**Background**

A group of public hospitals buys by tender and wants a self-driving UV-C disinfection robot to treat floors, walls and air in empty wards at night. Cleaning staff now wheel lamps from room to room and must wait outside. The maker is a sheet-metal and light machining firm that assembles mobile equipment. It will build 300 a year.

**Goals**

- One pass at 0.08 m/s gives 100 J/m² at 254 nm to an upright surface 1 m from the path, at bed height.
- It runs 4 hours on a charge. The battery is 25 V nominal, to suit the hospitals' chargers, and the lamp circuit is rated at 230 W.
- It turns on the spot in an aisle 700 mm wide.
- It crosses a 20 mm step or door sill.
- The lamps go out when a person comes within 3 m from any side. A stop button cuts lamps and drive. Neither may depend on software.
- If it touches something at ankle height ahead or behind, it stops before any hard part arrives.
- Site staff change lamps without tools, and a technician changes the battery without taking the lamps down.

**Constraints**

- Height at most 1.5 m, so that staff see over it; mass at most 80 kg.
- It must not fall over when pushed at its upper rim, in any direction, with 15 % of its weight.
- The lamps' guard takes a 100 N push, and the stop button a 300 N blow.
- Surfaces are wiped with disinfectant, liquids get spilt on it, and everything in sight of the lamps ages under UV-C.
- Lamps must be stock types with more than one supplier.
- This is a middle-priced product: the tender weighs price against upkeep.
- Tooling money covers small moulds only. A large hard tool would never pay back, and assembly is by hand with ordinary tools.

---

**The dose sets the lamps, and the lamps set the height**

A stock 30 W germicidal tube gives about 12 W at 254 nm. Treated as a point source passing 1 m away at 0.08 m/s, six of them give 72 / (2π × 0.08 × 1) = 143 J/m². Four give 95, which misses the target before any loss. Six leave about 30 % for shadows, reflector losses and ageing.

Longer 36 W tubes would need fewer holders. They are 1,199 mm long, and with 298 mm of base, 21 mm of holders and 118 mm of head the robot would stand 1,636 mm high, over the limit. The 30 W tube gives 1,333 mm.

The tubes stand upright on a 210 mm circle round a polished aluminium column, whose six flutes throw the inward light out again. The holders' faces are 917 - 2 × 10.5 = 896 mm apart for a tube of 894.6, so 1.4 mm of end room remains.

**Turning in a 700 mm aisle**

Two driven wheels on the middle line, with four castors, let the robot turn about its own centre. Its farthest point is the rubber edge at the front corners, 299 mm out, so it needs 598 mm. Driving at the rear is simpler, as the weight then presses on the drive wheels without springs. With the axle 150 mm behind the centre, though, the same front corner would sweep 429 mm and need 857 mm of aisle.

**Getting over 20 mm**

With the front castors on a step, the frame rises 20 × 190 / 340 = 11 mm at the axle. Rigid wheels would hang in the air, so each drive unit slides: 14 mm down and 4 mm up. The upward stroke is short so that a drive wheel soon becomes a firm prop when someone pushes the robot sideways.

Four tension springs pull the units down with 95 N each. With the units' own weight, the drive wheels carry about 460 N of the robot's 687 N. Pulling the rear castors over a sill takes about 270 N, an estimate, which means a tyre friction of 270 / 460 = 0.59. With springs of half the force, the wheels would carry 270 N and need a friction of at least 1.0.

At the front, a 75 mm castor meeting a 20 mm edge needs a push of 1.9 times its load. Two acetal runners with 22 degree ramps and a fixed anti-tip wheel therefore lift the front first, and the castors climb only the last 5 mm. The drive tyres have 42 cross grooves, 3 mm deep, in which the step's edge can catch.

**The drive unit**

A 200 mm wheel climbing 20 mm has a lever of √(100² - 80²) = 60 mm. At 230 N that asks 13.8 N m. The 60 W gear motor with its 50:1 planetary gearbox gives 8.5 N m rated and 17 N m peak, enough for the second or so that it lasts. At 0.08 m/s the wheel turns only 46 degrees a second. A spring-applied brake holds 0.4 × 50 = 20 N m at the wheel.

The gearbox shaft must not carry the wheel. It is keyed into a C45 spindle that runs in two 6004 bearings, 20 mm apart between centres. With the whole robot on one wheel, the outer bearing sees 687 × 36 / 20 = 1,240 N, against a static rating of about 5 kN.

The unit rides on one wide miniature rail, so no second rail has to be set parallel. The same load case puts 687 N × 0.065 m = 45 N m on the carriage, which bears 120. Turned steel blocks in slots of the milled motor plate end the stroke.

**Keeping the weight low**

The robot draws about 290 W: 225 for the lamp circuit, 40 for electronics and 25 for driving. Four hours need 1,160 Wh. A 50 Ah battery holds 1,250 Wh when new and falls short once it has lost a tenth, so I take 100 Ah. Its 18 kg also sit low between the drive wheels.

The battery could lift out upwards, but then the tower would have to come off. Instead it slides out forward through a doorway in the front bulkhead. The door that closes the gap carries the computer, drivers, converters and control board.

**A guard that lets the light out**

A closed guard would stop the dose, so open uprights surround the tubes: two aluminium blades at the sides and six 12 mm stainless rods. Each blade stands before the gap between two tubes and, seen straight from the side, hides 5.5 mm of each. A 100 N push at the middle of a rod gives at most 100 × 917 / 4 = 22.9 N m, or 135 MPa. The rod bends about 8 mm, and the front and rear rods stand 41 mm clear of their tubes.

The uprights also join deck and head plate, both 4 mm aluminium to keep weight off the top. The stop button sits in a well of the cap. A 3 mm steel bracket waits 0.5 mm below its nut and takes the blow: 300 N × 29.5 mm on a 46 mm width is 128 MPa.

**Stopping without software**

Four infrared sensors, one to each side, and one contact of the stop button are wired in series with the lamp contactor's coil. The button's other contact is in series with the drive contactor's coil. Rubber safety edges work on the motor drivers' limit inputs, so a touch blocks one direction and leaves the other free. The front edge leads the foremost hard point by 7 mm: 3 to switch and 4 to stop. The rear edge leads by 3 mm, as the robot reverses at only 0.03 m/s.

**Covers and frame at 300 a year**

Large injection moulds are ruled out. Cap, band, head tray and base shoulder are vacuum-formed from ABS and routed, so they need draft and generous radii. The skirts curve in one direction only, so they are cut flat and bent hot. Paint shields these covers from UV-C. The deck laps over the shoulder, so spills run off outside.

The base plate is 5 mm steel. Bulkheads, side walls and battery door are 3 mm steel, laser-cut and folded. Column and blades are extrusions; round drive parts are turned. Only the tyres and speaker pods are moulded in closed moulds. Lamps, holders, castors, rails, gear motors, sensors, battery and power electronics are bought.

**Cables, assembly and service**

The head's cables rise inside the column, out of the ultraviolet light. The lamp leads run through their own grommet in the deck. Each motor cable hangs in a loop that takes up the suspension's stroke.

The rear bulkhead goes onto the base plate first, then the two drive units, each built complete on its side wall. The front bulkhead is pushed against them; its screws to base plate and deck lie in slots, which take up tolerances. The tower is built on the deck and set on the frame; battery, door, scanner, head and covers follow, and the tubes go in last.

A tube comes out by a quarter turn. For the battery, skirts and shoulder come off, its plugs are pulled at the rear, and the scanner's recess and the door come out in front.

**Check against the brief**

- Dose: to be tested; 143 J/m² before losses.
- Speed 0.08 m/s: met; the wheel needs 0.8 rad/s, and 60 W / 8.5 N m gives 7 before losses.
- 4 hours at 25 V: met; 2,500 Wh / 290 W = 8.6 h when new.
- Lamp circuit 230 W: not shown. The estimate of 225 W leaves only 2 %, so the inverter's input has to be measured with all six lamps lit; above 230 W, it needs a more efficient inverter or ballasts. The whole robot draws more, about 290 W.
- Aisle 700 mm: 598 mm with the short base; to be worked out again for the longer one that tipping asks for.
- Height: met, 1,333 mm of 1,500. Mass: met, estimated at 70 kg of 80.
- 20 mm step and sill: to be tested. The step works only going forward, and the sill needs a dry floor and a width under about 100 mm. Do your wards have wider sills, or wet ones at night? If so, larger rear castors or ramps ahead of them have to be worked out.
- Tipping at 103 N: sideways met by estimate, at 115 N. Fore and aft and on the diagonals **missed** with the wheels chocked, from about 84 N. The anti-tip wheels already stand 2 mm from the plates behind the safety edges, so moving them out means a longer base. It must be built so, with the castors farther out too; how far has to be worked out for every direction, within the 51 mm all round that the aisle leaves.
- Guard 100 N and stop button 300 N: met; 135 MPa in the rod, where 304 steel yields at about 200, and 128 in the bracket, or 148 at its foot, where S235 yields at 235.
- Person cut-off at 3 m: to be tested. The sensors are rated for 5 m but react to movement, so they can miss a still person, and rooms must still be cleared first. The instructions must have staff search the ward and shut its doors before they press the power button, which arms the lamps. The sensors' range and false alarms have to be tested on the moving robot.
- Stop button without software: met; one of its contacts breaks each contactor's coil circuit.
- Touch stop: to be tested. The flat sides have no edge, and obstacles at head height are seen only ahead, by sonar. Whether it needs side edges and sonars at the head's rear must be settled by a risk assessment before release.
- Lamps without tools: met; a quarter turn frees the 26 mm tube, which passes between uprights over 100 mm apart. Battery with the tower standing: **missed**. Its way out is free, though slow, but with the battery out, the springs carry nearly all the weight and the frame may rock. A service stand must lift the base plate more than 14 mm, so that the drive wheels hang at their stops, before the battery is drawn; its reach has to be worked out with the battery half out.
- Spills, disinfectant and UV-C: to be tested.
- Stock lamps: met; several makers sell the 30 W T8 tube with G13 caps.
- Price and tooling: not costed; moulds, extrusion dies, bought parts and upkeep have to be priced before the tender.

The model that follows still has the short base and no service stand. Both hold up its release.

design.py (build123d, millimetres) builds the pieces and their assembly, and ends with product, the parts list, where each made piece names the folder of its shop programs. Its other words: bodies: what moves as one, the first standing still; joins: how the copies of a body hold; joints: a tree, each at 0 in the pose drawn; stops: copies that meet at the end of a range; rolls: how it runs on the floor; springs: their two ends; cables: drawn only; order: each copy with the way it comes from, and how far; show: about six seconds of the product at work; along: threaded on before the wire is fixed; yearly: how many are made in a year; spec: the ratings, loads, sizes and flows of such a product; drives: what moves each axis. Part 1 of 4:

FILE: design.py
"""Self-driving UV-C disinfection robot: a two-wheeled base, a tower of six tubes and a head with the controls. +x is forward."""

import math
from functools import cache
from typing import NamedTuple

from build123d import *


class Plan(NamedTuple):
    """A rounded square: half length, half width, corner radius and the corner's centre."""
    a: float
    b: float
    r: float
    cx: float
    cy: float


class Case(NamedTuple):
    """A bought unit in a case: its size, the holes in its ears, the sockets on its lid and the thread of its screws."""
    size: tuple
    ears: list
    sockets: list
    screw: int = 4


def grid(x, y):
    return [(-x, y), (x, y), (-x, -y), (x, -y)]


def polar(radius, *angles):
    return [(radius * math.cos(math.radians(a)), radius * math.sin(math.radians(a))) for a in angles]


def shifted(points, at):
    return [(x + at[0], y + at[1]) for x, y in points]


def both_halves(points):
    return [*points, *[(-x, y) for x, y in points[::-1]]]


CLEAR = {3: 3.4, 4: 4.5, 5: 5.5, 6: 6.6, 8: 9}  # clearance holes, ISO 273 medium
CLINCH = {4: 5.4, 5: 6.4}  # holes for self-clinching nuts
PITCH = {3: 0.5, 4: 0.7, 5: 0.8, 6: 1, 8: 1.25}
SHEET, BEND_R = 3, 3  # bent metal
WALL, SEAT = 3, 2.4  # formed covers, and what the router leaves where they are clamped
BOND = 0.1  # glue line
LEAD_IN, EDGE_BREAK = 0.5, 0.3

# Heights above the floor
HEIGHT = 1333
CLEARANCE = 30
PLATE_Z, PLATE_T = 100, 5
PLATE_TOP = PLATE_Z + PLATE_T
DECK_Z, DECK_T = 294, 4
DECK_TOP = DECK_Z + DECK_T
TOWER_H = 917  # the longest tube keeps end room between its holders, in the cold too
HEAD_Z = DECK_TOP + TOWER_H
HEAD_TOP = HEAD_Z + DECK_T
BAND_Z, CAP_Z = 1244, 1286

# Head covers
RIM = Plan(249, 252, 160, 85, 87)
FOOT = Plan(224, 212, 133, 83, 77)
CROWN = Plan(148, 138, 70, 66, 63)
PEAK_X, PEAK_R = 258, 20
CAP_H, FOOT_H, FOOT_R, CAP_DRAFT = 40, 15, 5.5, 0.7
BAND_H, BAND_LIP, BAND_R, BAND_LEDGE, BAND_FLANGE = CAP_Z - BAND_Z - BOND, 8, 7, 1.5, 8
BRIM_REACH = 6  # the dark brim stands out this far at the front
TRAY_H, TRAY_INSET, TRAY_OPEN, TRAY_R = BAND_Z - HEAD_Z + SEAT, (22, 11), 50, 5
HEAD_PLATE_INSET, TRAY_SCREW_INSET = 30, 40
POCKET_X, POCKET_W, POCKET_SLOPE, POCKET_CHEEK = -108, 164, 17, 37
WINDOW_X, WINDOW = -163.5, (89, 162, 2.5)  # 2.7 or more clear of the glass all round
WELL_X, WELL_D, WELL_FLOOR_D, WELL_DEPTH = 51, 88, 53, 24
DISH_X, DISH_D, DISH_FLOOR_D, DISH_DEPTH = -47, 35, 29, 2
BUTTON_HOLE, BUTTON_SEAT_D = 22.3, 32  # IEC 60947-5-1, 22 mm devices
GRILLE_Y, GRILLE_HOLE, GRILLE_PITCH, GRILLE_ROWS = 174.5, 2.4, (5, 4.15), (5, 6, 7, 8, 7, 6, 5)
MARKER_AT, MARKER_ANGLE, MARKER, MARKER_H = (214, 127), 21, (7.6, 21, 2.3), 15
POSTS, POST_D = [(95, 95), (95, -95), (-85, 100), (-85, -100)], 16
POST_L = CAP_Z + CAP_H - SEAT - HEAD_TOP
INSERT_D, INSERT_L, INSERT_HOLE_L = 6, 8, 12  # M5 heat-set insert

# Head, inside
SCREEN_U, SCREEN_SINK = -58, 5.1
SCREEN_GLASS, SCREEN_FRAME, SCREEN_BACK = (86, 155, SCREEN_SINK), (97, 168, 6.5), (70, 130, 9)
SCREEN_SEAT_SIZE, SCREEN_SCREWS, SCREEN_SOCKET = (104, 177, 6), grid(20, 22), (0, -50)
SCREEN_GASKET_T, SCREEN_BRACKET_W, SCREEN_BRACKET_X, SCREEN_BRACKET_REACH = 4, 70, -112, 32  # the cap squeezes this gasket and the speakers' by a third
SPEAKER_D, SPEAKER_H, SPEAKER_SINK, SPEAKER_SEAT_D, SPEAKER_GASKET_T = 40, 5.5, 5.1, 53, 4
POD_D, POD_WALL, POD_DRAFT, POD_EARS, SPEAKER_RIM = 53, 2, 1, polar(33, 225, 315), 1.2
POD_NOTCH, POD_NOTCH_DRAFT = (6, 7), 5  # width at the foot, and height
PIR_SIZE, PIR_EARS, PIR_LENS_D, PIR_LENS_H, PIR_REACH, PIR_INSET, PIR_HOLE = (18, 26, 22), [(0, 19), (0, -19)], 16, 11, 25, 40, 17
HEAD_SONAR_AT, HEAD_SONAR_ANGLE, HEAD_SONAR_REACH = (207, 60), 3, 28  # two, in the person sensors' case: they see shelves, arms and glass from 900 up to above the cap
STOP_RISE = HEIGHT - (CAP_Z + CAP_H - WELL_DEPTH)
STOP_HEAD_D, STOP_COLLAR_D, STOP_COLLAR_H, STOP_TRAVEL, STOP_DEEP = 30, 46, 11, 4, 47
STOP_NUT, STOP_PLAY, STOP_BRACKET_W, STOP_BRACKET_Y, STOP_BRACKET_REACH, STOP_BRACKET_HOLE = (27, 5), 0.5, 46, 28, 21, 25
POWER_HEAD_D, POWER_HEAD_H, POWER_BUTTON_D, POWER_TRAVEL, POWER_DEEP = 25, 2.2, 17, 3, 30
HEAD_BOARD_AT, ANTENNA_AT, HEAD_ENTRY_AT = (145, 0), (-40, -122), (20, -40)
HEAD_ENTRY = {"link": (0, 9, 5), "screen": (-3, 2, 6), "camera": (4, -4, 4), "antenna": (0, -9, 3)}  # place and diameter of each cable in the entry
CAMERA_SIZE, CAMERA_SCREWS, CAMERA_TILT = (25, 90, 25), [(0, 22.5), (0, -22.5)], 60  # it looks down over what lies ahead of the tower: table tops, bed rails, walls
CAMERA_KNEE, CAMERA_LEG, CAMERA_U, CAMERA_BRACKET_W, CAMERA_BRACKET_SCREWS, CAMERA_GROMMET_AT = 192, 50, 38, 70, [(176, 22), (176, -22)], (178, -72)

# Lamp tower
LAMP_ANGLES = range(0, 360, 60)
LAMP_D, LAMP_L, LAMP_CAP_L, PIN_D, PIN_L, PIN_PITCH = 26, 894.6, 14, 2.4, 7.1, 12.7  # T8 30 W with G13 caps, IEC 60081
HOLDER_T, HOLDER_W, HOLDER_REACH, HOLDER_FOOT, HOLDER_SCREW_H, HOLDER_WIRE_H = 10.5, 28, 30, (5, 26), 19, 6
FLUTE_R, FLUTE_W, TIP_R, TIP_W, COLUMN_WALL, PORT_R = 75, 36, 100, 10, 2.5, 93
HOLDER_SEAT_W, HOLDER_SEAT_T = 9, 4.5  # the flute is thicker where the holders' screws bite
PORT_D, PORT_DEPTH, PORT_ANGLES, WIRE_HOLE, TAPPING_HOLE = 5, 18, (90, 210, 330), 5.5, 2.3
EARTH_PORT, PIN_PORTS, COLUMN_PIN, PIN_PROUD, PIN_HOLE = polar(PORT_R, 150), polar(PORT_R, 30, 270), (5, 16), 3.5, 5.4  # ISO 8752
RACK_Y, RACK_W, RACK_T, RACK_TIP_R, RACK_WALL = 170, 90, 28, 6, 2
RACK_PORT_X = RACK_W / 2 - RACK_TIP_R
MIDDLE_ROD_X = 165
RODS, ROD_D = grid(148, 130) + [(MIDDLE_ROD_X, 0), (-MIDDLE_ROD_X, 0)], 12  # bright-drawn bar; a square corner between two uprights stops short of the tubes
TOMMY_D, TOMMY_H = 4, 30  # a pin through this hole holds a rod against its screws' torque
TOWER_SCREWS = polar(PORT_R, *PORT_ANGLES) + grid(RACK_PORT_X, RACK_Y) + RODS
DECK_GROMMETS, DECK_COLLAR = [(-20, 0), (36, 21)], 12  # for the lamps' leads and the head's; the collars keep spilt liquid out
BIG_GROMMET, SMALL_GROMMET, LEAD_GROMMET = (40, 32, 45), (30, 24, 34), (16, 10, 18)  # hole, bore, flange
DECK_INSET, DECK_CHAMFER, DECK_SCREW_Y, SEALING_WASHER, SHOULDER_WASHER = 38, 0.5, (158, 60), (14, 5.3, 2), (10, 4.3, 1.5)

# Base covers
BASE = Plan(243, 248, 169, 74, 79)
SHOULDER_Z, SHOULDER_LIP, SHOULDER_INSET, SHOULDER_OPEN, SHOULDER_RADII, SHOULDER_SCREW_INSET = 226, 40, 34, 51, (36, 7), 44.5
SHOULDER_H, SHOULDER_SEAT_INSET = DECK_Z - SHOULDER_Z, 40  # the deck laps over the shoulder, so that liquid runs off outside
SHOULDER_SEAM, SEAM_SEAL_T, SHOULDER_NUT = 2, 3, (8, 5.4, 2)  # its two halves draw out from under the deck, fore and aft; the nut's flange, its shank, and the length of each
COVER_ANGLES = [q + a for q in (0, 90, 180, 270) for a in (15, 75)]
BRACKET_ANGLES = [q + a for q in (0, 180) for a in (-69, -40, 40, 69)]  # clear of the wheels, and of the battery's way out
SEAM, SKIRT_H = 1, SHOULDER_Z - 1.5 - CLEARANCE
BRACKET_W, BRACKET_T, BRACKET_H, BRACKET_HOLES, BRACKET_INSET = 14, 4, 51, (19, 43), WALL + 0.15
BRACKET_FOOT, BRACKET_FOOT_HOLES = 40, (19, 32)
SCAN_Z, SCAN_H, SCAN_W, SCAN_BACK, RECESS_R = 177, 44, 330, 162, 30
SCANNER_X, SCANNER_D, SCANNER_H, SCANNER_SCREWS, SCANNER_PLUG = 200, 70, 41, grid(16, 16), 14
SONAR_ANGLES, SONAR_Z, SONAR_D, SONAR_L = (5, 355, 175, 185), 135, 18, 22
BUMPER_Z, BUMPER_H, BUMPER_ANGLE, EDGE_LEAD_ANGLE = 51, 28, 55, 52
EDGE_LEAD, REAR_EDGE_LEAD = 7, 3
EDGE_T, REAR_EDGE_T = PEAK_X + EDGE_LEAD - BASE.a, RIM.a + REAR_EDGE_LEAD - BASE.a
VENT_W, VENT_L, VENT_Z, SIDE_VENTS = 4, 46, 192, range(18, 70, 10)

# Frame
PLATE_INSET, FLANGE, FLANGE_HOLE = 5, 28, 19
BAY_X = 115  # outer face of the bulkheads
BULKHEAD_W, BULKHEAD_H, BULKHEAD_FOOT_Y = 348, DECK_Z - PLATE_TOP, (-150, -60, 60, 150)
NOTCH_W, NOTCH_DEPTH = 84, 24
FRAME_PLAY = 1  # the front bulkhead is pushed against the walls and the tray; its screws above and below lie in slots
WALL_Y, WALL_Z, WALL_H, WALL_SCREW_Z, WALL_NOTCH = 146, 114, 161, (140, 262), (66, 21)
BATTERY, BATTERY_X, BATTERY_Z, BATTERY_SOCKETS, BATTERY_SOCKET_Z = (216, 276, 144), 2, 137, (28, 4, -20), 176  # sockets: plus, minus and charge
GRIP_Y, GRIP, GRIP_BAR = 70, (64, 100, 30), (16, 8)  # two sunken handles in the lid, and one in front to draw it out
TRAY_SCREW_Y, TRAY_FLANGE, TRAY_FLANGE_HOLE = (-76, -58, 58, 76), 26, 18
PEG_Y, PEG_D, PEG_PLAY, BATTERY_SCREW_Y, BATTERY_SCREW_Z, BATTERY_BOSS = 90, 8, 0.6, 67, 200, (12, 12)  # two pegs hold the battery at the rear, two screws to its door
DOORWAY_W, SILL_Z = 284, BATTERY_Z - 1  # the battery slides out forward, with the tower left standing
DOOR_W, DOOR_SPAN, DOOR_TAB_W, DOOR_SCREW_Z, DOOR_HEAD_HOLE = 344, (124, 286), 220, (168, 234), 13
WHEEL_WELL = [(42, 11), (42, 156), (84, 156), (84, 190), (104, 190), (104, BASE.b)]  # open to the side, so that the wheel comes off there
SIDE_BAR, SIDE_BAR_SCREWS = [(103, 232), (103, 208), (115, 208), (130, BASE.b)], [(111, 218), (-111, 218)]
CASTORS, CASTOR_D, CASTOR_W, CASTOR_TRAIL, CASTOR_PLATE, CASTOR_HOLES = grid(170, 120), 75, 25, 20, (67, 77, 2.5), grid(25.75, 30.75)  # they swing 3 clear of the skirts
ANTI_TIP_X, ANTI_TIP_GAP, ANTI_TIP_PLATE, ANTI_TIP_HOLES = 196, 3, (62, 64, 3.5), grid(22, 24)  # these wheels touch at 4 degrees of pitch
# A 20 mm step lifts the front in three stages: the runners' ramps take 10, the anti-tip wheel 5, and the castors 5, none with more than 125 N of push.
RUNNER_Y, RUNNER_T, RUNNER_TOP, RUNNER_SCREW_X, RUNNER_THREAD = 40, 12, (164, 210), (172, 202), 17
RAMP_X, RAMP_Z, RAMP_ANGLE, RUNNER_GAP, RUNNER_NOSE, RUNNER_HEEL_Z = 249, 22, 22, 6, (232, 28), 26
APRON_X, APRON_T, APRON_W, APRON_H, APRON_NECK = BASE.a - WALL - 0.5, 4, 152, 65, 14
CARRIER_W, CARRIER_SPAN, CARRIER_POST_L = 252, (52, 163), 35  # heights above the axle
CARRIER_POSTS, BALLAST_H = shifted(grid(98, 20), (0, 80)), (155, 123)
BASE_ENTRIES = [(143, 46), (143, -46)]
BASE_ENTRY = {"motor": (-3, 5, 5), "encoder": (-3, -4, 4)}
SENSOR_GROMMETS = grid(126, 180)
STAND_X, STAND_W, STAND_REACH = 168, 52, 228
PANEL_X, PANEL_W, PANEL_H = -236, 156, 116
FAN, FAN_T, FAN_BORE, FAN_HUB, FAN_HOLES, FAN_H, DUST_SCREEN_T = 80, 25, 76, 35, grid(35.75, 35.75), 68, 3
DOCK, DOCK_H, DOCK_SCREW_U, DOCK_WIRE_U, SOCKET_AT, SOCKET_D = (130, 16, 10), 17, 30, 55, (59, 68), 20
DOCK_EYE_U, DOCK_SIGNAL_U, MAIN_SWITCH_AT, RELEASE_AT = 5, -55, (-59, 68), (59, 100)
MAIN_SWITCH_D, MAIN_SWITCH_DEEP, MAIN_SWITCH_NECK, KNOB_D, KNOB_H = 32, 32, 4, 21, 8
DROP_AHEAD, DROP_ANGLE, DROP_INSET = (224, 66), 69, 15  # one sensor ahead of each castor and one outside the drive wheel's track: an edge met at any angle is seen before the middle of a tread
INVERTER_AT = (-160, 0)

# Drive unit. Lengths along the axle run outward from the motor plate's outer face.
WHEEL_D, WHEEL_W, WHEEL_IN, TYRE_R = 200, 30, 25, 4
TREAD_GROOVES, TREAD_GROOVE = 42, (6, 3)  # the wheel meets a 20 mm step at 37 degrees; if it slips there, the edge enters a groove and the next block climbs on top
# With two castors on that step, the frame stands 11 higher at the axle. Upward the stroke is short: pushed sideways, the robot stands on that wheel, 214 from the middle, after 2.5 degrees.
AXLE_Z, STROKE = WHEEL_D / 2, (-14, 4)
RAIL_Z, RAIL_L, RAIL_W, RAIL_T, RAIL_STACK, RAIL_HOLES = 192, 110, 42, 9.5, 16, [(x, y) for x in (11.5, -11.5) for y in (-40, 0, 40)]  # wide miniature rail, size 15
CARRIAGE_H, CARRIAGE_HOLES, CARRIAGE_THREAD = 95, grid(22.5, 17.5), 4.2  # the carriage bears 120 N m; the whole robot on one wheel asks 45
MOTOR_PLATE_W, MOTOR_PLATE_T, MOTOR_PLATE_TOP, MOTOR_PLATE_CHIN = 104, 12, 153, 44
DRIVE_Y = WALL_Y + RAIL_STACK + MOTOR_PLATE_T
COUNTERBORES, SINK_DEPTH = {4: 8, 5: 9.5}, {4: 7.5, 5: 7.5}
LIMIT_X, LIMIT_H, LIMIT_D, LIMIT_PLAY, SLEEVE_L = 39, 100, 14, 0.5, 26
SPRING_POST_D, GROOVE_AT, GROOVE_W, GROOVE_D, SPRING_POST_H, SPRING_POST_DEPTH = 11, 22, 3, 9, (26, 144), 12  # the spring's eye passes over the post
SPRING_X = MOTOR_PLATE_W / 2 + GROOVE_AT
# 2.1 N/mm: 65 N at full droop, 95 N as fitted, 103 N at full bump. The drive wheels carry two thirds of the weight, so that they pull the rear castors over a 20 mm door sill.
# It takes 115 N sideways at the head's rim, 17 % of the weight, to push the robot over. Fore and aft it takes 90 N with the wheels chocked; else they lose their grip, and it rolls away.
SPRING_D, SPRING_WIRE, SPRING_COILS, SPRING_FREE = 16, 2, 28.25, 84
SPRING_L = SPRING_POST_H[1] - SPRING_POST_H[0] + GROOVE_D + SPRING_WIRE  # from hook to hook
GEARBOX_D, GEARBOX_L, GEARBOX_PILOT, GEARBOX_SCREWS = 56, 53, 32, polar(22, 45, 135, 225, 315)
PLANET_CARRIER = (40, 8, 18)  # diameter, thickness, depth behind the flange
MOTOR_D, MOTOR_L, BRAKE_L, ENCODER_L, MOTOR_PLUGS, MOTOR_PLUG_R, MOTOR_PLUG_DIP = 57, 59, 22, 15, (60, 9), 38, 30
MOTOR_END = -MOTOR_L - BRAKE_L - ENCODER_L
SHAFT_D, SHAFT_L, KEY, KEY_L, KEY_AT, KEY_DEPTHS = 12, 32, 4, 20, 19, (2.5, 1.8)  # DIN 6885 A 4 x 4
BEARING_D, BEARING_OD, BEARING_W, SPACER_L, SHOULDER_BORE = 20, 42, 12, 8, 37  # 6004-2RS
BEARING_PRESS = 0.01  # k6 on the spindle, M7 in the housing
SPIGOT_D, SPIGOT_L, RELIEF_DEPTH, SPACER_PLAY, INNER_SPACER_D = 56, 2, 1.5, 0.2, 26
SPIGOT_RECESS = SPIGOT_L + 0.3  # the spigot only centres the housing, which seats on its flange alone
BEARINGS_END = 2 * BEARING_W + SPACER_L - SPIGOT_L
HOUSING_D, HOUSING_L, HOUSING_FLANGE, HOUSING_SCREWS = 54, 39.5, (84, 8), polar(35, 0, 90, 180, 270)
SEAL_D, SEAL_OD, SEAL_W, SEAL_AT = 25, 40, 7, 32  # DIN 3760 A 25 x 40 x 7
CIRCLIP_GROOVE, CIRCLIP_T = (19, 1.3), 1.2  # DIN 471, 20 mm
SPINDLE_START, HUB_D, HUB_AT, HUB_FACE, HUB_PILOT, HUB_SCREWS = -5.5, 56, 40.5, 48, 24, polar(20, 45, 135, 225, 315)
SPINDLE_RELIEF, SPINDLE_END, WEB_T = (17, 31), 52, 5
RIM_D, RIM_BORE, RIM_LIP, RIM_CORNER = 172, 162, (177, 2), 3

# Bought units and where they hang: (across, above the base plate) on the battery door or the rear bulkhead
EAR_T, SOCKET = 3, (13, 9, 4)
COMPUTER = Case((100, 112, 36), [(35, 62), (-35, 62), (56, -25), (-56, -25)], [(x, y) for y in (46, 31) for x in (-36, -12, 12, 36)], 3)
DRIVER = Case((56, 76, 24), [(34, 0), (-34, 0)], [(x, y) for y in (-2, -16, -30) for x in (-18, 0, 18)], 3)
DRIVER_SOCKETS = ("release in", "release on", "limits", "bus in", "bus on", "encoder", "supply in", "supply on", "motor")
CONVERTER = Case((36, 50, 22), [(0, 31), (0, -31)], [(-8, 15), (8, 15), (0, -15)], 3)
FUSE_BOX = Case((96, 56, 30), [(54, 0), (-54, 0)], [(x, y) for y in (14, -14) for x in (-36, -12, 12, 36)], 3)
CONTACTOR = Case((40, 44, 50), [(0, 28), (0, -28)], [(-10, 12), (10, 12), (0, -12)], 3)
CHARGE_DIODES = Case((40, 52, 18), [(0, 32), (0, -32)], [(-10, 15), (10, 15), (0, -15), (-10, 0)], 3)
INVERTER = Case((80, 140, 45), grid(25, 75), [(-25, -55), (-5, 62), (15, 50)])
BALLAST = Case((30, 210, 28), [(0, 116), (0, -116)], [])
BALLAST_MAINS, BALLAST_OUTLETS = (0, 17), [(x, z) for z in (12, 23) for x in (7, -7)]  # across and up, on its two ends
JUNCTION = Case((50, 34, 16), [(0, 23), (0, -23)], [(x, y) for y in (8, -8) for x in (-17, 0, 17)], 3)
DROP_SENSOR = Case((22, 18, 14), [(17, 0), (-17, 0)], [])
ANTENNA = Case((40, 40, 14), [(26, 0), (-26, 0)], [(0, 12)])
COMPUTER_AT, DRIVERS_AT, CONVERTERS_AT, CONTROL_BOARD_AT = (0, 92), [(104, 58), (-104, 58)], [(-80, 144), (-124, 144)], (99, 144)
FUSE_BOX_AT, CONTACTORS_AT, RELAY_BOARD_AT = (8, 122), [(94, 122), (138, 122)], (-99, 125)
CHARGE_DIODES_AT, EARTH_STUD_AT, REAR_JUNCTION_AT, FRONT_JUNCTION_H = (118, 53), (-84, 62), (-130, 42), 34
LUG_D, LUG_T, LUG_L, LUG_BARREL, WASHER_T, STUD_NUT = 11, 0.8, 16, (4, 5), 0.7, (6, 10, 5.2)  # DIN 46234, DIN 6798 A and ISO 4032, for M6

# Circuit boards, with the middle of each socket
BOARD_T, BOARD_R, BOARD_EDGE, STANDOFF_L = 1.6, 3, 5, 8
CONTROL_BOARD, RELAY_BOARD, HEAD_BOARD = (90, 70), (90, 100), (70, 100)
CONTROL_SOCKETS = {"head": (-15, 26), "relay": (15, 26), "supply": (-37, 12), "computer": (-35, -2), "sensors": (-17, -28), "left limits": (30, -21), "right limits": (18, -21)}
RELAY_SOCKETS = {"mains": (-24, 38), "ballast 1": (24, 38), "ballast 2": (8, 38), "ballast 3": (-8, 38), "control": (0, -30), "supply": (37, -8),
                 "drive coil": (37, -20), "lamp coil": (37, -32), "charge": (22, -43), "fan": (9, -43), "dock": (-5, -43), "sensors": (-24, -42)}
HEAD_SOCKETS = {"base": (0, -40), "front eye": (24, 0), "left eye": (14, 42), "rear eye": (-10, 42), "right eye": (24, -24), "stop": (-24, -14), "power": (-24, -2),
                "left speaker": (-26, 28), "right speaker": (-26, -26), "left marker": (26, 26), "right marker": (26, -12), "left sonar": (10, 31), "right sonar": (9, -24)}

UP = (Align.CENTER, Align.CENTER, Align.MIN)
DOWN = (Align.CENTER, Align.CENTER, Align.MAX)
FLIP = Rot(180, 0, 0)


# Outlines and places

def side_arcs(plan):
    """Radius of the bowed ends, and the directions in which a corner meets end and side."""
    a, b, r, cx, cy = plan
    end = ((a - cx) ** 2 + cy ** 2 - r * r) / (2 * (a - cx - r))
    side = ((b - cy) ** 2 + cx ** 2 - r * r) / (2 * (b - cy - r))
    return end, math.atan2(cy, cx - a + end), math.atan2(cy - b + side, cx)


def bowed(plan, inset=0, z=0, front=None):
    """The head's outline in tangent arcs. Its front may run out in the "peak", or be "split" in three to be lofted to it."""
    a, b, r, cx, cy = plan
    end, u, v = side_arcs(plan)

    def arc(x, y, radius, t):
        return x + (radius - inset) * math.cos(t), y + (radius - inset) * math.sin(t)

    nose = [(a - inset, 0), arc(cx, cy, r, u)]
    if front == "peak":
        x = PEAK_X - PEAK_R
        w = math.atan2(cy, cx - x) - math.acos((PEAK_R - r) / math.hypot(cx - x, cy))
        nose = [arc(x, 0, PEAK_R, 0), arc(x, 0, PEAK_R, w), None, arc(cx, cy, r, w)]
    elif front == "split":
        nose = [arc(a - end, 0, end, t) for t in (0, u / 8, u / 2, u)]
    corner = [arc(cx, cy, r, t) for t in (u, (u + v) / 2, v)]
    half = [*nose, *corner[1:], (0, b - inset), *[(-x, y) for x, y in corner[::-1]]]
    ring = [p and (*p, z) for p in (*half, (inset - a, 0), *[p and (p[0], -p[1]) for p in half[:0:-1]])]
    return Face(Wire([Edge.make_three_point_arc(ring[k - 1], ring[k], ring[k + 1]) if ring[k] else Edge.make_line(ring[k - 1], ring[k + 1]) for k in range(0, len(ring), 2)]))


def squared(inset=0, z=0):
    """The base's outline."""
    with BuildSketch(Plane.XY.offset(z), mode=Mode.PRIVATE) as outline:
        RectangleRounded(2 * (BASE.a - inset), 2 * (BASE.b - inset), BASE.r - inset)
    return outline.sketch.face()


def brim():
    return bowed(RIM._replace(a=RIM.a + BRIM_REACH / 2, cx=RIM.cx + BRIM_REACH / 2)).moved(Pos(BRIM_REACH / 2, 0))


def on_corner(plan, angle, inset):
    (c, s), = polar(1, angle)
    return math.copysign(plan.cx, c) + (plan.r - inset) * c, math.copysign(plan.cy, s) + (plan.r - inset) * s


def facing(point, angle):
    """An upright frame: z looks out at the angle, y is up."""
    (c, s), = polar(1, angle)
    return Location(Plane(point, (-s, c, 0), (c, s, 0)))


def on_skirt(angle, z, inset=0):
    return facing((*on_corner(BASE, angle, inset), z), angle)


def level_edges(part, z):
    return [e for e in part.edges() if abs(e.bounding_box().min.Z - z) < 1e-3 and abs(e.bounding_box().max.Z - z) < 1e-3]


def bent(plane, *corners, t=SHEET, r=BEND_R):
    """The section of a bent sheet, from the corners of its middle line."""
    points = [Vector(*p) for p in corners]
    ways = [(q - p).normalized() for p, q in zip(points, points[1:])]
    normals = [Vector(-w.Y, w.X) for w in ways]
    mitres = [normals[0], *[(m + n) / (1 + m.dot(n)) for m, n in zip(normals, normals[1:])], normals[-1]]
    left, right = ([p + m * (side * t / 2) for p, m in zip(points, mitres)] for side in (1, -1))
    face = Face(Wire.make_polygon(left + right[::-1]))
    for k in range(1, len(points) - 1):
        inner, outer = (left[k], right[k]) if ways[k - 1].cross(ways[k]).Z > 0 else (right[k], left[k])
        for point, radius in ((inner, r), (outer, r + t)):
            face = face.fillet_2d(radius, [face.vertices().sort_by_distance(point)[0]])
    return plane * face


def turned(*points):
    """The half section of a round piece, from (radius, z)."""
    return Face(Wire.make_polygon([(r, 0, z) for r, z in points]))


def drills(d, places, depth=2 * SHEET + 2):
    """Holes through a sheet that lies within half the depth of each place."""
    return [Solid.make_cylinder(d / 2, depth, Plane(p * Pos(0, 0, -depth / 2))) for p in places]


def spots(place, points, z=0):
    return [place * Pos(x, y, z) for x, y in points]


def board_holes(size):
    return grid(size[0] / 2 - BOARD_EDGE, size[1] / 2 - BOARD_EDGE)


def ears(case, *places):
    return [p for at in places for p in shifted(case.ears, at)]


ENDS = [Rot(0, 0, 0), Rot(0, 0, 180)]  # front and rear, or left and right
POCKET = Pos(POCKET_X, 0, CAP_H) * Rot(0, -POCKET_SLOPE, 0)
SCREEN = POCKET * Pos(SCREEN_U, 0, -SCREEN_SINK)
SCREEN_SEAT = Pos(0, 0, CAP_Z - HEAD_TOP) * SCREEN * Pos(0, 0, -SCREEN_FRAME[2] - SCREEN_BACK[2])
SHOULDER_SLOPE = math.degrees(math.atan2(CAP_H - FOOT_H, FOOT.b - CROWN.b))
GRILLE_H = FOOT_H + (FOOT.b - GRILLE_Y) * math.tan(math.radians(SHOULDER_SLOPE))
POD_TOP = Pos(0, 0, CAP_Z - HEAD_TOP + GRILLE_H - SPEAKER_SINK / math.cos(math.radians(SHOULDER_SLOPE))) * Rot(-SHOULDER_SLOPE, 0, 0)
GRILLE_FACE = Pos(0, GRILLE_Y, GRILLE_H) * Rot(-SHOULDER_SLOPE, 0, 0)
GRILLE = [((k - (n - 1) / 2) * GRILLE_PITCH[0], (row - len(GRILLE_ROWS) // 2) * GRILLE_PITCH[1]) for row, n in enumerate(GRILLE_ROWS) for k in range(n)]
MARKERS = [Pos(MARKER_AT[0], s * MARKER_AT[1]) * Rot(0, 0, s * MARKER_ANGLE) for s in (1, -1)]
EYES = [Rot(0, 0, a) * Pos(reach - PIR_INSET, 0) for a, reach in zip((0, 90, 180, 270), (RIM.a, RIM.b) * 2)]
HEAD_SONARS = [Pos(HEAD_SONAR_AT[0], s * HEAD_SONAR_AT[1]) * Rot(0, 0, s * HEAD_SONAR_ANGLE) for s in (1, -1)]
PODS = [end * Pos(0, GRILLE_Y) for end in ENDS]
TRAY_SCREWS = [on_corner(RIM, a, TRAY_SCREW_INSET) for a in COVER_ANGLES]
SHOULDER_SCREWS = [on_corner(BASE, a, SHOULDER_SCREW_INSET) for a in COVER_ANGLES[-2:] + COVER_ANGLES[:-2]]  # the front half's first
DECK_SCREWS = [(x, s * y) for x, ys in ((BAY_X - SHEET + FLANGE_HOLE, DECK_SCREW_Y[:1]), (SHEET - BAY_X - FLANGE_HOLE, DECK_SCREW_Y), (BAY_X + FLANGE_HOLE, DECK_SCREW_Y[1:]))
               for y in ys for s in (1, -1)]  # into the front bulkhead's posts, the rear bulkhead and the door
FOOT_SCREWS = [(s * (BAY_X - FLANGE_HOLE), y) for s in (1, -1) for y in BULKHEAD_FOOT_Y]
CASTOR_SCREWS = [p for at in CASTORS for p in shifted(CASTOR_HOLES, at)]
BAR_SCREWS = [(x, s * y) for s in (1, -1) for x, y in SIDE_BAR_SCREWS]
BRACKET_SCREWS = [on_corner(BASE, a, BRACKET_INSET + u) for a in BRACKET_ANGLES for u in BRACKET_FOOT_HOLES]
ANTI_TIP_SCREWS = [p for s in (1, -1) for p in shifted(ANTI_TIP_HOLES, (s * ANTI_TIP_X, 0))]
RUNNER_SCREWS = [(x, s * RUNNER_Y) for s in (1, -1) for x in RUNNER_SCREW_X]
STAND_SCREWS = [(STAND_X - FLANGE_HOLE, s * (STAND_W / 2 - 10)) for s in (1, -1)]
PANEL_SCREWS = [(PANEL_X + FLANGE_HOLE, s * PANEL_W / 4) for s in (1, -1)]
SCREEN_BRACKET_SCREWS = [(SCREEN_BRACKET_X + FLANGE_HOLE, s * (SCREEN_BRACKET_W / 2 - 10)) for s in (1, -1)]
STOP_BRACKET_SCREWS = [(WELL_X + s * (STOP_BRACKET_W / 2 - 10), STOP_BRACKET_Y + FLANGE_HOLE) for s in (1, -1)]
WALL_SCREWS = [(s * (WALL_Y - SHEET + FLANGE_HOLE), z - PLATE_TOP) for s in (1, -1) for z in WALL_SCREW_Z]
DOOR_SCREWS = [(s * (WALL_Y - SHEET + FLANGE_HOLE), z - PLATE_TOP) for s in (1, -1) for z in DOOR_SCREW_Z]
TRAY_HOLE_H = (-TRAY_FLANGE_HOLE, TRAY_FLANGE_HOLE - SHEET)  # from the tray's top, in front and at the rear
BATTERY_TRAY_SCREWS = [[(y, BATTERY_Z + h - PLATE_TOP) for y in TRAY_SCREW_Y] for h in TRAY_HOLE_H]
PEGS = [(s * PEG_Y, BATTERY_Z + TRAY_HOLE_H[1] - PLATE_TOP) for s in (1, -1)]
BATTERY_SCREWS = [(s * BATTERY_SCREW_Y, BATTERY_SCREW_Z - PLATE_TOP) for s in (1, -1)]
BATTERY_BOSSES = [Pos(BAY_X - BATTERY_X, s * BATTERY_SCREW_Y, BATTERY_SCREW_Z - BATTERY_Z) * Rot(0, 90, 0) for s in (1, -1)]
RAIL_SCREWS = shifted(RAIL_HOLES, (0, RAIL_Z - AXLE_Z))
CARRIAGE_SCREWS = shifted(CARRIAGE_HOLES, (0, CARRIAGE_H))
LIMITS = [(s * LIMIT_X, LIMIT_H) for s in (1, -1)]
LOWER_POSTS = [(s * SPRING_X, SPRING_POST_H[0]) for s in (1, -1)]
UPPER_POSTS = [Pos(s * MOTOR_PLATE_W / 2, SPRING_POST_H[1], -MOTOR_PLATE_T / 2) * Rot(0, s * 90, 0) for s in (1, -1)]
FRONT_EARS = ears(COMPUTER, COMPUTER_AT) + ears(DRIVER, *DRIVERS_AT) + ears(CONVERTER, *CONVERTERS_AT)
REAR_EARS = ears(FUSE_BOX, FUSE_BOX_AT) + ears(CONTACTOR, *CONTACTORS_AT) + ears(CHARGE_DIODES, CHARGE_DIODES_AT) + ears(JUNCTION, REAR_JUNCTION_AT)
FLOOR_EARS = ears(INVERTER, INVERTER_AT)
DROPS = [end * place for end in ENDS for s in (1, -1)
         for place in (Pos(DROP_AHEAD[0], s * DROP_AHEAD[1]) * Rot(0, 0, s * 90), Pos(*on_corner(BASE, s * DROP_ANGLE, DROP_INSET)) * Rot(0, 0, s * (90 + DROP_ANGLE)))]
DROP_EARS = [tuple(p.position)[:2] for drop in DROPS for p in spots(drop, DROP_SENSOR.ears)]
FRONT_JUNCTION = facing((STAND_X, 0, FRONT_JUNCTION_H), 0)
CAMERA_SEAT = Pos(CAMERA_KNEE, 0, -SHEET / 2) * Rot(0, CAMERA_TILT, 0) * Pos(CAMERA_U, 0, SHEET / 2)
BALLAST_EARS = [(y, h) for h in BALLAST_H for x, y in BALLAST.ears]
EYE_EARS = [tuple(p.position)[:2] for eye in EYES + HEAD_SONARS for p in spots(eye, PIR_EARS)]
HEAD_EARS = EYE_EARS + [tuple(p.position)[:2] for pod in PODS for p in spots(pod, POD_EARS)] + ears(ANTENNA, ANTENNA_AT) + STOP_BRACKET_SCREWS + SCREEN_BRACKET_SCREWS
HOLDERS = [Rot(0, 0, a) * Pos(FLUTE_R, 0, z) * turn for z, turn in ((0, Rot(0, 0, 0)), (TOWER_H, FLIP)) for a in LAMP_ANGLES]


# Head covers

@cache
def cap_form(wall, past=0):
    """The cap's outer shape, or with a wall the room inside it; past runs it on below the rim."""
    with BuildPart() as form:
        crease = FOOT_H - 0.77 * wall
        loft([bowed(FOOT, wall - CAP_DRAFT * past / FOOT_H, -past, "peak"), bowed(FOOT, wall + CAP_DRAFT, crease, "peak"), bowed(CROWN, wall / 6, CAP_H - wall, "split")], ruled=True)
        fillet(level_edges(form.part, crease), FOOT_R - wall)
        for rise in (0, 18):  # screen pocket with sloping cheeks
            with BuildSketch(Plane(POCKET).offset(rise - wall)):
                with Locations((SCREEN_U, 0)):
                    Rectangle(160, POCKET_W + 2 * wall / 3 + 2 * rise / math.tan(math.radians(POCKET_CHEEK)))
        loft(mode=Mode.SUBTRACT)
        for x, d, floor_d, depth in ((WELL_X, WELL_D, WELL_FLOOR_D, WELL_DEPTH), (DISH_X, DISH_D, DISH_FLOOR_D, DISH_DEPTH)):
            flare = math.atan2((d - floor_d) / 2, depth)
            low = floor_d / 2 + wall * math.tan(math.pi / 4 - flare / 2)
            with BuildPart(mode=Mode.SUBTRACT) as well:
                with Locations((x, 0, CAP_H - depth - wall)):
                    Cone(low, low + (depth + 2) * math.tan(flare), depth + 2, align=UP)
                fillet(well.edges().filter_by(GeomType.CIRCLE).sort_by(Axis.Z)[0], 1 + 1.5 * wall)
        if wall:
            fillet([e for e in level_edges(form.part, CAP_H - wall) if e.geom_type == GeomType.CIRCLE and (e.arc_center - Vector(WELL_X, 0, CAP_H - wall)).length < 1], 1.5 * wall)
    return form.part


def make_cap():
    with BuildPart() as cap:
        add(cap_form(0))
        add(cap_form(WALL, 1), mode=Mode.SUBTRACT)
        with BuildSketch():
            with Locations((WINDOW_X, 0)):
                RectangleRounded(*WINDOW)
            with Locations((WELL_X, 0), (DISH_X, 0)):
                Circle(BUTTON_HOLE / 2)
            with Locations((0, GRILLE_Y), (0, -GRILLE_Y)), Locations(*GRILLE):
                Circle(GRILLE_HOLE / 2)
        extrude(amount=CAP_H, mode=Mode.SUBTRACT)
        with Locations((WELL_X, 0, CAP_H - WELL_DEPTH - SEAT), (DISH_X, 0, CAP_H - DISH_DEPTH - SEAT)):  # seats for the buttons' nuts
            Cylinder(BUTTON_SEAT_D / 2, 2, align=DOWN, mode=Mode.SUBTRACT)
        with Locations(*[(x, y, CAP_H - SEAT) for x, y in POSTS]):  # seats for the posts
            Cylinder(POST_D / 2 + 0.25, 2, align=DOWN, mode=Mode.SUBTRACT)
        with BuildSketch(Plane(POCKET * Pos(SCREEN_U, 0, -SEAT))):  # seat for the screen's gasket
            RectangleRounded(*SCREEN_SEAT_SIZE)
        extrude(amount=-2, mode=Mode.SUBTRACT)
        with Locations(*[end * GRILLE_FACE * Pos(0, 0, -SEAT) for end in ENDS]):  # seats for the speakers' gaskets
            Cylinder(SPEAKER_SEAT_D / 2, 2, align=DOWN, mode=Mode.SUBTRACT)
    return cap.part


@cache
def band_form(wall, past=0):
    with BuildPart() as form:
        crease = BAND_LIP - 0.4 * wall
        loft([bowed(RIM, wall - past / 20, -past), bowed(RIM, wall + BAND_LIP / 20, crease), bowed(FOOT, 0.45 * wall - BAND_LEDGE, BAND_H - wall)], ruled=True)
        fillet(level_edges(form.part, crease), BAND_R - wall)
    return form.part


def make_band():
    with BuildPart() as band:
        add(band_form(0))
        add(band_form(WALL, 1), mode=Mode.SUBTRACT)
        extrude(bowed(FOOT, BAND_FLANGE), BAND_H, dir=(0, 0, 1), mode=Mode.SUBTRACT)
        with BuildSketch(*MARKERS):
            RectangleRounded(*[s + k * BOND for s, k in zip(MARKER, (2, 2, 1))])
        extrude(amount=BAND_H, mode=Mode.SUBTRACT)
    return band.part


@cache
def tray_form(wall):
    """The bowl of the head tray, run on above its brim."""
    with BuildPart() as form:
        low, high = TRAY_INSET
        lean = (low - high) / TRAY_H
        side = wall * math.hypot(1, lean)
        loft([bowed(RIM, low + side - lean * wall, wall), bowed(RIM, high + side - lean * 2, TRAY_H + 2)], ruled=True)
        fillet(level_edges(form.part, wall), TRAY_R - wall / 2)
    return form.part


def make_head_tray():
    with BuildPart() as tray:
        add(tray_form(0))
        extrude(brim().moved(Pos(0, 0, TRAY_H - SEAT)), SEAT, dir=(0, 0, 1))
        add(tray_form(WALL), mode=Mode.SUBTRACT)
        split(bisect_by=Plane.XY.offset(TRAY_H), keep=Keep.BOTTOM)
        mouth = Face(bowed(RIM, TRAY_INSET[1] + 6).outer_wire()).moved(Pos(0, 0, TRAY_H))
        chamfer([e for e in level_edges(tray.part, TRAY_H) if mouth.distance_to(e) < 4], 1)
        extrude(bowed(RIM, HEAD_PLATE_INSET - 0.5, SEAT), WALL, dir=(0, 0, 1), mode=Mode.SUBTRACT)  # seat for the head plate
        extrude(bowed(RIM, TRAY_OPEN), WALL, dir=(0, 0, 1), mode=Mode.SUBTRACT)
        add(drills(CLEAR[4], spots(Pos(), TRAY_SCREWS + EYE_EARS)), mode=Mode.SUBTRACT)
        add(drills(PIR_HOLE, [eye * Pos(PIR_REACH, 0, SEAT + DECK_T + PIR_LENS_H) * Rot(0, 90, 0) for eye in EYES + HEAD_SONARS], 20), mode=Mode.SUBTRACT)
    return tray.part


def make_peak_plate():
    """Closes the underside of the cap's peak."""
    with BuildPart() as plate:
        with BuildSketch():
            add(bowed(FOOT, WALL + 1, 0, "peak"))
            add(bowed(FOOT, BAND_FLANGE), mode=Mode.SUBTRACT)
            with Locations((FOOT.a, 0)):
                Rectangle(100, 2 * MARKER_AT[1] - 20, mode=Mode.INTERSECT)
        extrude(amount=WALL, dir=(0, 0, 1))
    return plate.part


def make_cap_post():
    with BuildPart() as post:
        Cylinder(POST_D / 2, POST_L, align=UP)
        chamfer(post.edges().filter_by(GeomType.CIRCLE), LEAD_IN)
        Cylinder(INSERT_D / 2, INSERT_HOLE_L, align=UP, mode=Mode.SUBTRACT)
    return post.part


# Head, inside

def make_head_plate():
    with BuildPart() as plate:
        with BuildSketch():
            add(bowed(RIM, HEAD_PLATE_INSET))
            for d, points in ((CLEAR[6], TOWER_SCREWS + EARTH_PORT), (CLEAR[5], POSTS), (4, TRAY_SCREWS + HEAD_EARS + CAMERA_BRACKET_SCREWS), (PIN_HOLE, PIN_PORTS),
                              (3, shifted(board_holes(HEAD_BOARD), HEAD_BOARD_AT)), (BIG_GROMMET[0], [HEAD_ENTRY_AT]), (LEAD_GROMMET[0], [CAMERA_GROMMET_AT])):
                with Locations(*points):
                    Circle(d / 2, mode=Mode.SUBTRACT)
        extrude(amount=DECK_T, dir=(0, 0, 1))
    return plate.part


def make_screen_bracket():
    tip = (SCREEN_SEAT * Pos(-SCREEN_BRACKET_REACH, 0, -SHEET / 2)).position
    x = SCREEN_BRACKET_X + SHEET / 2
    knee = tip.Z + (x - tip.X) * math.tan(math.radians(POCKET_SLOPE))
    with BuildPart() as bracket:
        extrude(bent(Plane.XZ, (SCREEN_BRACKET_X + FLANGE, SHEET / 2), (x, SHEET / 2), (x, knee), (tip.X, tip.Z)), SCREEN_BRACKET_W / 2, both=True)
        add(drills(CLEAR[4], spots(Pos(), SCREEN_BRACKET_SCREWS)) + drills(CLEAR[3], spots(SCREEN_SEAT, SCREEN_SCREWS)), mode=Mode.SUBTRACT)
    return bracket.part


def make_stop_bracket():
    """Backs the stop button's nut, so that a blow goes into the head plate and not into the cap."""
    y, top = STOP_BRACKET_Y + SHEET / 2, HEIGHT - STOP_RISE - SEAT - STOP_NUT[1] - STOP_PLAY - HEAD_TOP - SHEET / 2
    with BuildPart() as bracket:
        extrude(bent(Plane.YZ.offset(WELL_X), (STOP_BRACKET_Y + FLANGE, SHEET / 2), (y, SHEET / 2), (y, top), (-STOP_BRACKET_REACH, top)), STOP_BRACKET_W / 2, both=True)
        add(drills(CLEAR[4], spots(Pos(), STOP_BRACKET_SCREWS)) + drills(STOP_BRACKET_HOLE, [Pos(WELL_X, 0, top)]), mode=Mode.SUBTRACT)
    return bracket.part


def make_camera_bracket():
    """Hangs under the head plate, and shades the camera from the lamps."""
    tip = (CAMERA_SEAT * Pos(CAMERA_LEG - CAMERA_U, 0, -SHEET / 2)).position
    with BuildPart() as bracket:
        extrude(bent(Plane.XZ, (CAMERA_KNEE - FLANGE, -SHEET / 2), (CAMERA_KNEE, -SHEET / 2), (tip.X, tip.Z)), CAMERA_BRACKET_W / 2, both=True)
        add(drills(CLEAR[4], spots(Pos(), CAMERA_BRACKET_SCREWS)) + drills(CLEAR[3], spots(CAMERA_SEAT, CAMERA_SCREWS)), mode=Mode.SUBTRACT)
        add(drills(ROD_D + 4, [Pos(MIDDLE_ROD_X, 0)]), mode=Mode.SUBTRACT)
    return bracket.part


def make_screen():
    with BuildPart() as screen:
        Box(*SCREEN_FRAME, align=DOWN)
        fillet(screen.edges().filter_by(Axis.Z), 4)
        with Locations((0, 0, -SCREEN_FRAME[2])):
            Box(*SCREEN_BACK, align=DOWN)
        with Locations((0, 0, -SCREEN_FRAME[2] - SCREEN_BACK[2])):
            with Locations(*SCREEN_SCREWS):
                Cylinder(3 / 2, 6, align=UP, mode=Mode.SUBTRACT)
            with Locations(SCREEN_SOCKET):
                Box(*SOCKET, align=DOWN)
    return screen.part


def make_screen_glass():
    with BuildPart() as glass:
        Box(*SCREEN_GLASS, align=UP)
    return glass.part


def make_screen_gasket():
    with BuildPart() as gasket:
        with BuildSketch():
            RectangleRounded(*SCREEN_FRAME[:2], 4)
            Rectangle(SCREEN_GLASS[0] + 0.5, SCREEN_GLASS[1] + 0.5, mode=Mode.SUBTRACT)
        extrude(amount=SCREEN_GASKET_T)
    return gasket.part

def pod_form(wall):
    """The pod's outer cone, or with a wall the room inside it."""
    with BuildPart() as form:
        with BuildSketch():
            Circle(POD_D / 2 - wall)
        extrude(amount=120, taper=POD_DRAFT)
        split(bisect_by=Plane(POD_TOP).offset(-wall), keep=Keep.BOTTOM)
        if wall:
            fillet(form.faces().sort_by(Axis.Z)[-1].edges(), wall / 2)
    return form.part


def pod_notch():
    """The way out for the speaker's lead. Its sides lean, as the mould's halves shut on each other there."""
    with BuildPart() as notch:
        with BuildSketch():
            with Locations((0, -POD_D / 2)):
                Rectangle(POD_NOTCH[0], 4 * POD_WALL)
        extrude(amount=POD_NOTCH[1], taper=POD_NOTCH_DRAFT)
    return notch.part


def make_speaker_pod():
    """A closed room behind the speaker, which holds it up to the grille."""
    with BuildPart() as pod:
        add(pod_form(0))
        with BuildSketch():
            for x, y in POD_EARS:
                SlotCenterPoint((x / 2, y / 2), (x, y), 12)
            with Locations(*POD_EARS):
                Circle(CLEAR[4] / 2, mode=Mode.SUBTRACT)
        extrude(amount=EAR_T)
        add(pod_form(POD_WALL), mode=Mode.SUBTRACT)
        with BuildSketch():
            Ellipse(SPEAKER_D / 2 - 2, (SPEAKER_D / 2 - 2) * math.cos(math.radians(SHOULDER_SLOPE)))
        extrude(amount=120, mode=Mode.SUBTRACT)
        add(pod_notch(), mode=Mode.SUBTRACT)
    return pod.part


def make_speaker():
    r, back = SPEAKER_D / 2, SPEAKER_RIM - SPEAKER_H
    with BuildPart() as speaker:
        revolve(turned((0, 0), (6, -1.2), (r - 2.6, 0.5), (r - 2.6, SPEAKER_RIM), (r, SPEAKER_RIM), (r, 0), (r - 2.9, 0), (r - 3.9, -2.3), (8.5, -2.3), (8.5, back), (0, back)), Axis.Z)
    return speaker.part


def make_speaker_gasket():
    with BuildPart() as gasket:
        Cylinder(SPEAKER_D / 2 + 5, SPEAKER_GASKET_T, align=UP)
        Cylinder(SPEAKER_D / 2 + 0.25, SPEAKER_GASKET_T, align=UP, mode=Mode.SUBTRACT)
    return gasket.part


def make_person_sensor():
    with BuildPart() as sensor:
        add(cased(Case(PIR_SIZE, PIR_EARS, [(0, 0)])))
        with Locations(Pos(0, 0, PIR_LENS_H) * Rot(0, 90, 0)):
            Cylinder(PIR_LENS_D / 2, PIR_REACH + PIR_LENS_D / 2, align=UP)
        fillet(sensor.edges().sort_by(Axis.X)[-1], PIR_LENS_D / 2 - 1)
    return sensor.part


def make_head_sonar():
    with BuildPart() as sonar:
        add(cased(Case(PIR_SIZE, PIR_EARS, [(0, 0)])))
        with Locations(Pos(HEAD_SONAR_REACH, 0, PIR_LENS_H) * Rot(0, 90, 0)):
            Cylinder(PIR_LENS_D / 2, HEAD_SONAR_REACH, align=DOWN)
            Cylinder(PIR_LENS_D / 2 - 1, 1, mode=Mode.SUBTRACT)  # the membrane
        chamfer(sonar.faces().sort_by(Axis.X)[-1].outer_wire().edges(), LEAD_IN)
    return sonar.part


def make_marker_light():
    with BuildPart() as light:
        with BuildSketch():
            RectangleRounded(*MARKER)
        extrude(amount=-MARKER_H)
        fillet(light.edges().group_by(Axis.Z)[-1], 1)
    return light.part


def make_stop_body():
    with BuildPart() as body:
        Cylinder(STOP_COLLAR_D / 2, STOP_COLLAR_H, align=UP)
        fillet(body.edges().group_by(Axis.Z)[-1], 3)
        Cylinder(22 / 2, 13, align=DOWN)
        Cylinder(10, STOP_DEEP, align=DOWN)  # the two contacts
        with Locations((0, 0, STOP_COLLAR_H)):
            Cylinder(9.15, STOP_TRAVEL + 2, align=DOWN, mode=Mode.SUBTRACT)
    return body.part


def make_stop_head():
    with BuildPart() as head:
        with Locations((0, 0, STOP_RISE)):
            Cylinder(STOP_HEAD_D / 2, STOP_RISE - STOP_COLLAR_H - STOP_TRAVEL, align=DOWN)
        fillet(head.edges().group_by(Axis.Z)[-1], 5)
        with Locations((0, 0, STOP_COLLAR_H - 1.5)):
            Cylinder(9, STOP_TRAVEL + 3, align=UP)
    return head.part


def make_power_body():
    with BuildPart() as body:
        Cylinder(POWER_HEAD_D / 2, POWER_HEAD_H, align=UP)
        chamfer(body.edges().sort_by(Axis.Z)[-1], 0.8)
        Cylinder(22 / 2, 16, align=DOWN)
        Cylinder(10, POWER_DEEP, align=DOWN)
        with Locations((0, 0, POWER_HEAD_H)):
            Cylinder(POWER_BUTTON_D / 2 + 1.2, 0.3, align=DOWN, mode=Mode.SUBTRACT)  # light ring
            Cylinder(POWER_BUTTON_D / 2 + 0.1, POWER_TRAVEL + 2.5, align=DOWN, mode=Mode.SUBTRACT)
    return body.part


def make_power_button():
    with BuildPart() as button:
        with Locations((0, 0, POWER_HEAD_H - 2.5)):
            Cylinder(POWER_BUTTON_D / 2, 2.8, align=UP)
        fillet(button.edges().sort_by(Axis.Z)[-1], 0.25)
    return button.part


def make_panel_nut(d, across, height):
    with BuildPart() as nut:
        with BuildSketch():
            RegularPolygon(across / 2, 6, major_radius=False)
            Circle(d / 2, mode=Mode.SUBTRACT)
        extrude(amount=height)
    return nut.part


# Lamp tower

def frame_holes(points):
    """For M5 into the bulkheads: round at the rear, slots at the front."""
    with BuildSketch(mode=Mode.PRIVATE) as holes:
        with Locations(*[p for p in points if p[0] < 0]):
            Circle(CLEAR[5] / 2)
        with Locations(*[p for p in points if p[0] > 0]):
            SlotCenterToCenter(2 * FRAME_PLAY, CLEAR[5])
    return holes.sketch


def make_deck():
    with BuildPart() as deck:
        with BuildSketch():
            add(squared(DECK_INSET))
            add(frame_holes(DECK_SCREWS), mode=Mode.SUBTRACT)
            for d, points in ((CLEAR[6], TOWER_SCREWS + EARTH_PORT), (PIN_HOLE, PIN_PORTS), (CLEAR[4], SHOULDER_SCREWS), (BIG_GROMMET[0], DECK_GROMMETS)):
                with Locations(*points):
                    Circle(d / 2, mode=Mode.SUBTRACT)
        extrude(amount=DECK_T)
        chamfer(deck.faces().sort_by(Axis.Z)[-1].outer_wire().edges(), DECK_CHAMFER)  # this edge lies open to the hand
    return deck.part


def column_section():
    """Six mirror flutes, with a screw port in each rib between them."""
    tip = Vector(TIP_R, -TIP_W / 2).rotate(Axis.Z, 30)
    flute = [Vector(tip.X, -tip.Y), Vector(FLUTE_R, -FLUTE_W / 2), Vector(FLUTE_R, FLUTE_W / 2), tip]
    with BuildSketch(mode=Mode.PRIVATE) as section:
        outline = Polygon(*[p.rotate(Axis.Z, a) for a in LAMP_ANGLES for p in flute], align=None)
        offset(outline, -COLUMN_WALL, kind=Kind.INTERSECTION, mode=Mode.SUBTRACT)
        with PolarLocations(FLUTE_R - HOLDER_SEAT_T, 6):
            Rectangle(HOLDER_SEAT_T - 1, HOLDER_SEAT_W, align=(Align.MIN, Align.CENTER))
        with PolarLocations(PORT_R, 6, 30):
            Circle(PORT_D / 2 + COLUMN_WALL + 0.5)
            Circle(PORT_D / 2, mode=Mode.SUBTRACT)
    return section.sketch


def make_column():
    with BuildPart() as column:
        extrude(column_section(), TOWER_H, dir=(0, 0, 1))
        with Locations((0, 0, 0), (0, 0, TOWER_H - PORT_DEPTH)), Locations(*polar(PORT_R, *PORT_ANGLES), *EARTH_PORT):
            Cylinder(6 / 2, PORT_DEPTH, align=UP, mode=Mode.SUBTRACT)
        for d, h in ((TAPPING_HOLE, HOLDER_SCREW_H), (WIRE_HOLE, HOLDER_WIRE_H)):
            add(drills(d, [p * Pos(0, 0, h) * Rot(0, 90, 0) for p in HOLDERS], 3 * HOLDER_SEAT_T), mode=Mode.SUBTRACT)
    return column.part


def rack_section():
    """A hollow blade with a screw port in each edge."""
    bow = (RACK_PORT_X ** 2 + (RACK_T / 2 - RACK_TIP_R) ** 2) / (RACK_T - 2 * RACK_TIP_R)
    with BuildSketch(mode=Mode.PRIVATE) as section:
        for wall, mode in ((0, Mode.ADD), (RACK_WALL, Mode.SUBTRACT)):
            r = RACK_TIP_R - wall
            x, y = RACK_PORT_X * (1 + r / bow), r * math.sqrt(1 - (RACK_PORT_X / bow) ** 2)
            with BuildLine():
                for s in (1, -1):
                    ThreePointArc((-x, s * y), (0, s * (RACK_T / 2 - wall)), (x, s * y))
                    ThreePointArc((s * x, y), (s * (RACK_PORT_X + r), 0), (s * x, -y))
            make_face(mode=mode)
        with Locations((RACK_PORT_X, 0), (-RACK_PORT_X, 0)):
            Circle(PORT_D / 2 + RACK_WALL + 0.5)
            Circle(PORT_D / 2, mode=Mode.SUBTRACT)
    return section.sketch


def make_side_rack():
    with BuildPart() as rack:
        extrude(rack_section(), TOWER_H, dir=(0, 0, 1))
        with Locations((0, 0, 0), (0, 0, TOWER_H - PORT_DEPTH)), Locations((RACK_PORT_X, 0), (-RACK_PORT_X, 0)):
            Cylinder(6 / 2, PORT_DEPTH, align=UP, mode=Mode.SUBTRACT)
    return rack.part


def make_guard_rod():
    with BuildPart() as rod:
        Cylinder(ROD_D / 2, TOWER_H, align=UP)
        with Locations((0, 0, 0), (0, 0, TOWER_H - PORT_DEPTH)):
            Cylinder(6 / 2, PORT_DEPTH, align=UP, mode=Mode.SUBTRACT)
        with Locations((0, 0, PORT_DEPTH), Pos(0, 0, TOWER_H - PORT_DEPTH) * FLIP):
            Cylinder(PORT_D / 2, 3, align=UP, mode=Mode.SUBTRACT)
        with Locations((0, 0, 0), Pos(0, 0, TOWER_H) * FLIP):
            Cone(6 / 2 + LEAD_IN, 6 / 2, LEAD_IN, align=UP, mode=Mode.SUBTRACT)
        with Locations(Pos(0, 0, TOMMY_H) * Rot(90, 0, 0)):
            Cylinder(TOMMY_D / 2, 2 * ROD_D, mode=Mode.SUBTRACT)
    return rod.part


def make_lamp_holder():
    """G13: the pins slide in along the slot, and a quarter turn clicks them into the notches of the contact springs."""
    with BuildPart() as holder:
        with BuildSketch():
            Rectangle(HOLDER_REACH, HOLDER_W, align=(Align.MIN, Align.CENTER))
            with Locations((HOLDER_REACH, 0)):
                Circle(HOLDER_W / 2)
        extrude(amount=HOLDER_T)
        Box(HOLDER_FOOT[0], HOLDER_W, HOLDER_FOOT[1], align=(Align.MIN, Align.CENTER, Align.MIN))
        with BuildSketch(Plane.XY.offset(HOLDER_T)):
            with Locations((HOLDER_REACH, 0)):
                Circle((PIN_PITCH + PIN_D) / 2 + 0.05)
                Circle((PIN_PITCH - PIN_D) / 2 - 0.05, mode=Mode.SUBTRACT)
                with Locations(*polar((PIN_PITCH + PIN_D) / 2 + 0.5, 79, 101, 259, 281)):
                    Circle(1, mode=Mode.SUBTRACT)
            with Locations((HOLDER_REACH - PIN_PITCH / 2, 0)):
                Rectangle(HOLDER_W, PIN_D + 0.4, align=(Align.MIN, Align.CENTER))
        extrude(amount=-PIN_L - 0.4, mode=Mode.SUBTRACT)
        with BuildSketch(Plane.YZ):  # this spigot clocks the holder, and keeps its lead off the edge of the column's hole
            with Locations((0, HOLDER_WIRE_H)):
                Circle(WIRE_HOLE / 2 - 0.15)
                Circle(3.2 / 2, mode=Mode.SUBTRACT)
        extrude(amount=-HOLDER_SEAT_T)
        add(drills(3.2, [Pos(0, 0, HOLDER_SCREW_H) * Rot(0, 90, 0)], 3 * HOLDER_FOOT[0]), mode=Mode.SUBTRACT)
    return holder.part


def make_tube():
    with BuildPart() as tube:
        Cylinder(LAMP_D / 2 - 0.25, LAMP_L - 2 * LAMP_CAP_L)
    return tube.part


def make_tube_cap():
    with BuildPart() as cap:
        Cylinder(LAMP_D / 2, LAMP_CAP_L, align=UP)
        with Locations((0, PIN_PITCH / 2), (0, -PIN_PITCH / 2)):
            Cylinder(PIN_D / 2, PIN_L, align=DOWN)
    return cap.part


def make_grommet(size, panel, collar=0):
    hole, bore, flange = (d / 2 for d in size)
    top = panel + 2
    neck = [(hole, top), (hole, panel + collar), (bore, panel + collar)] if collar else [(bore + 1, top), (bore, top - 1)]
    with BuildPart() as grommet:
        revolve(turned((bore + 1, -2), (flange, -2), (flange, 0), (hole, 0), (hole, panel), (flange, panel), (flange, top), *neck, (bore, -1)), Axis.Z)
    return grommet.part


def make_cable_entry(size, panel, cables):
    """A split grommet that grips each cable, and takes its pull."""
    with BuildPart() as entry:
        add(make_grommet(size, panel))
        Cylinder(size[1] / 2 + 1, panel, align=UP)
        for x, y, d in cables.values():
            with Locations((x, y)):
                Hole(d / 2)
    return entry.part
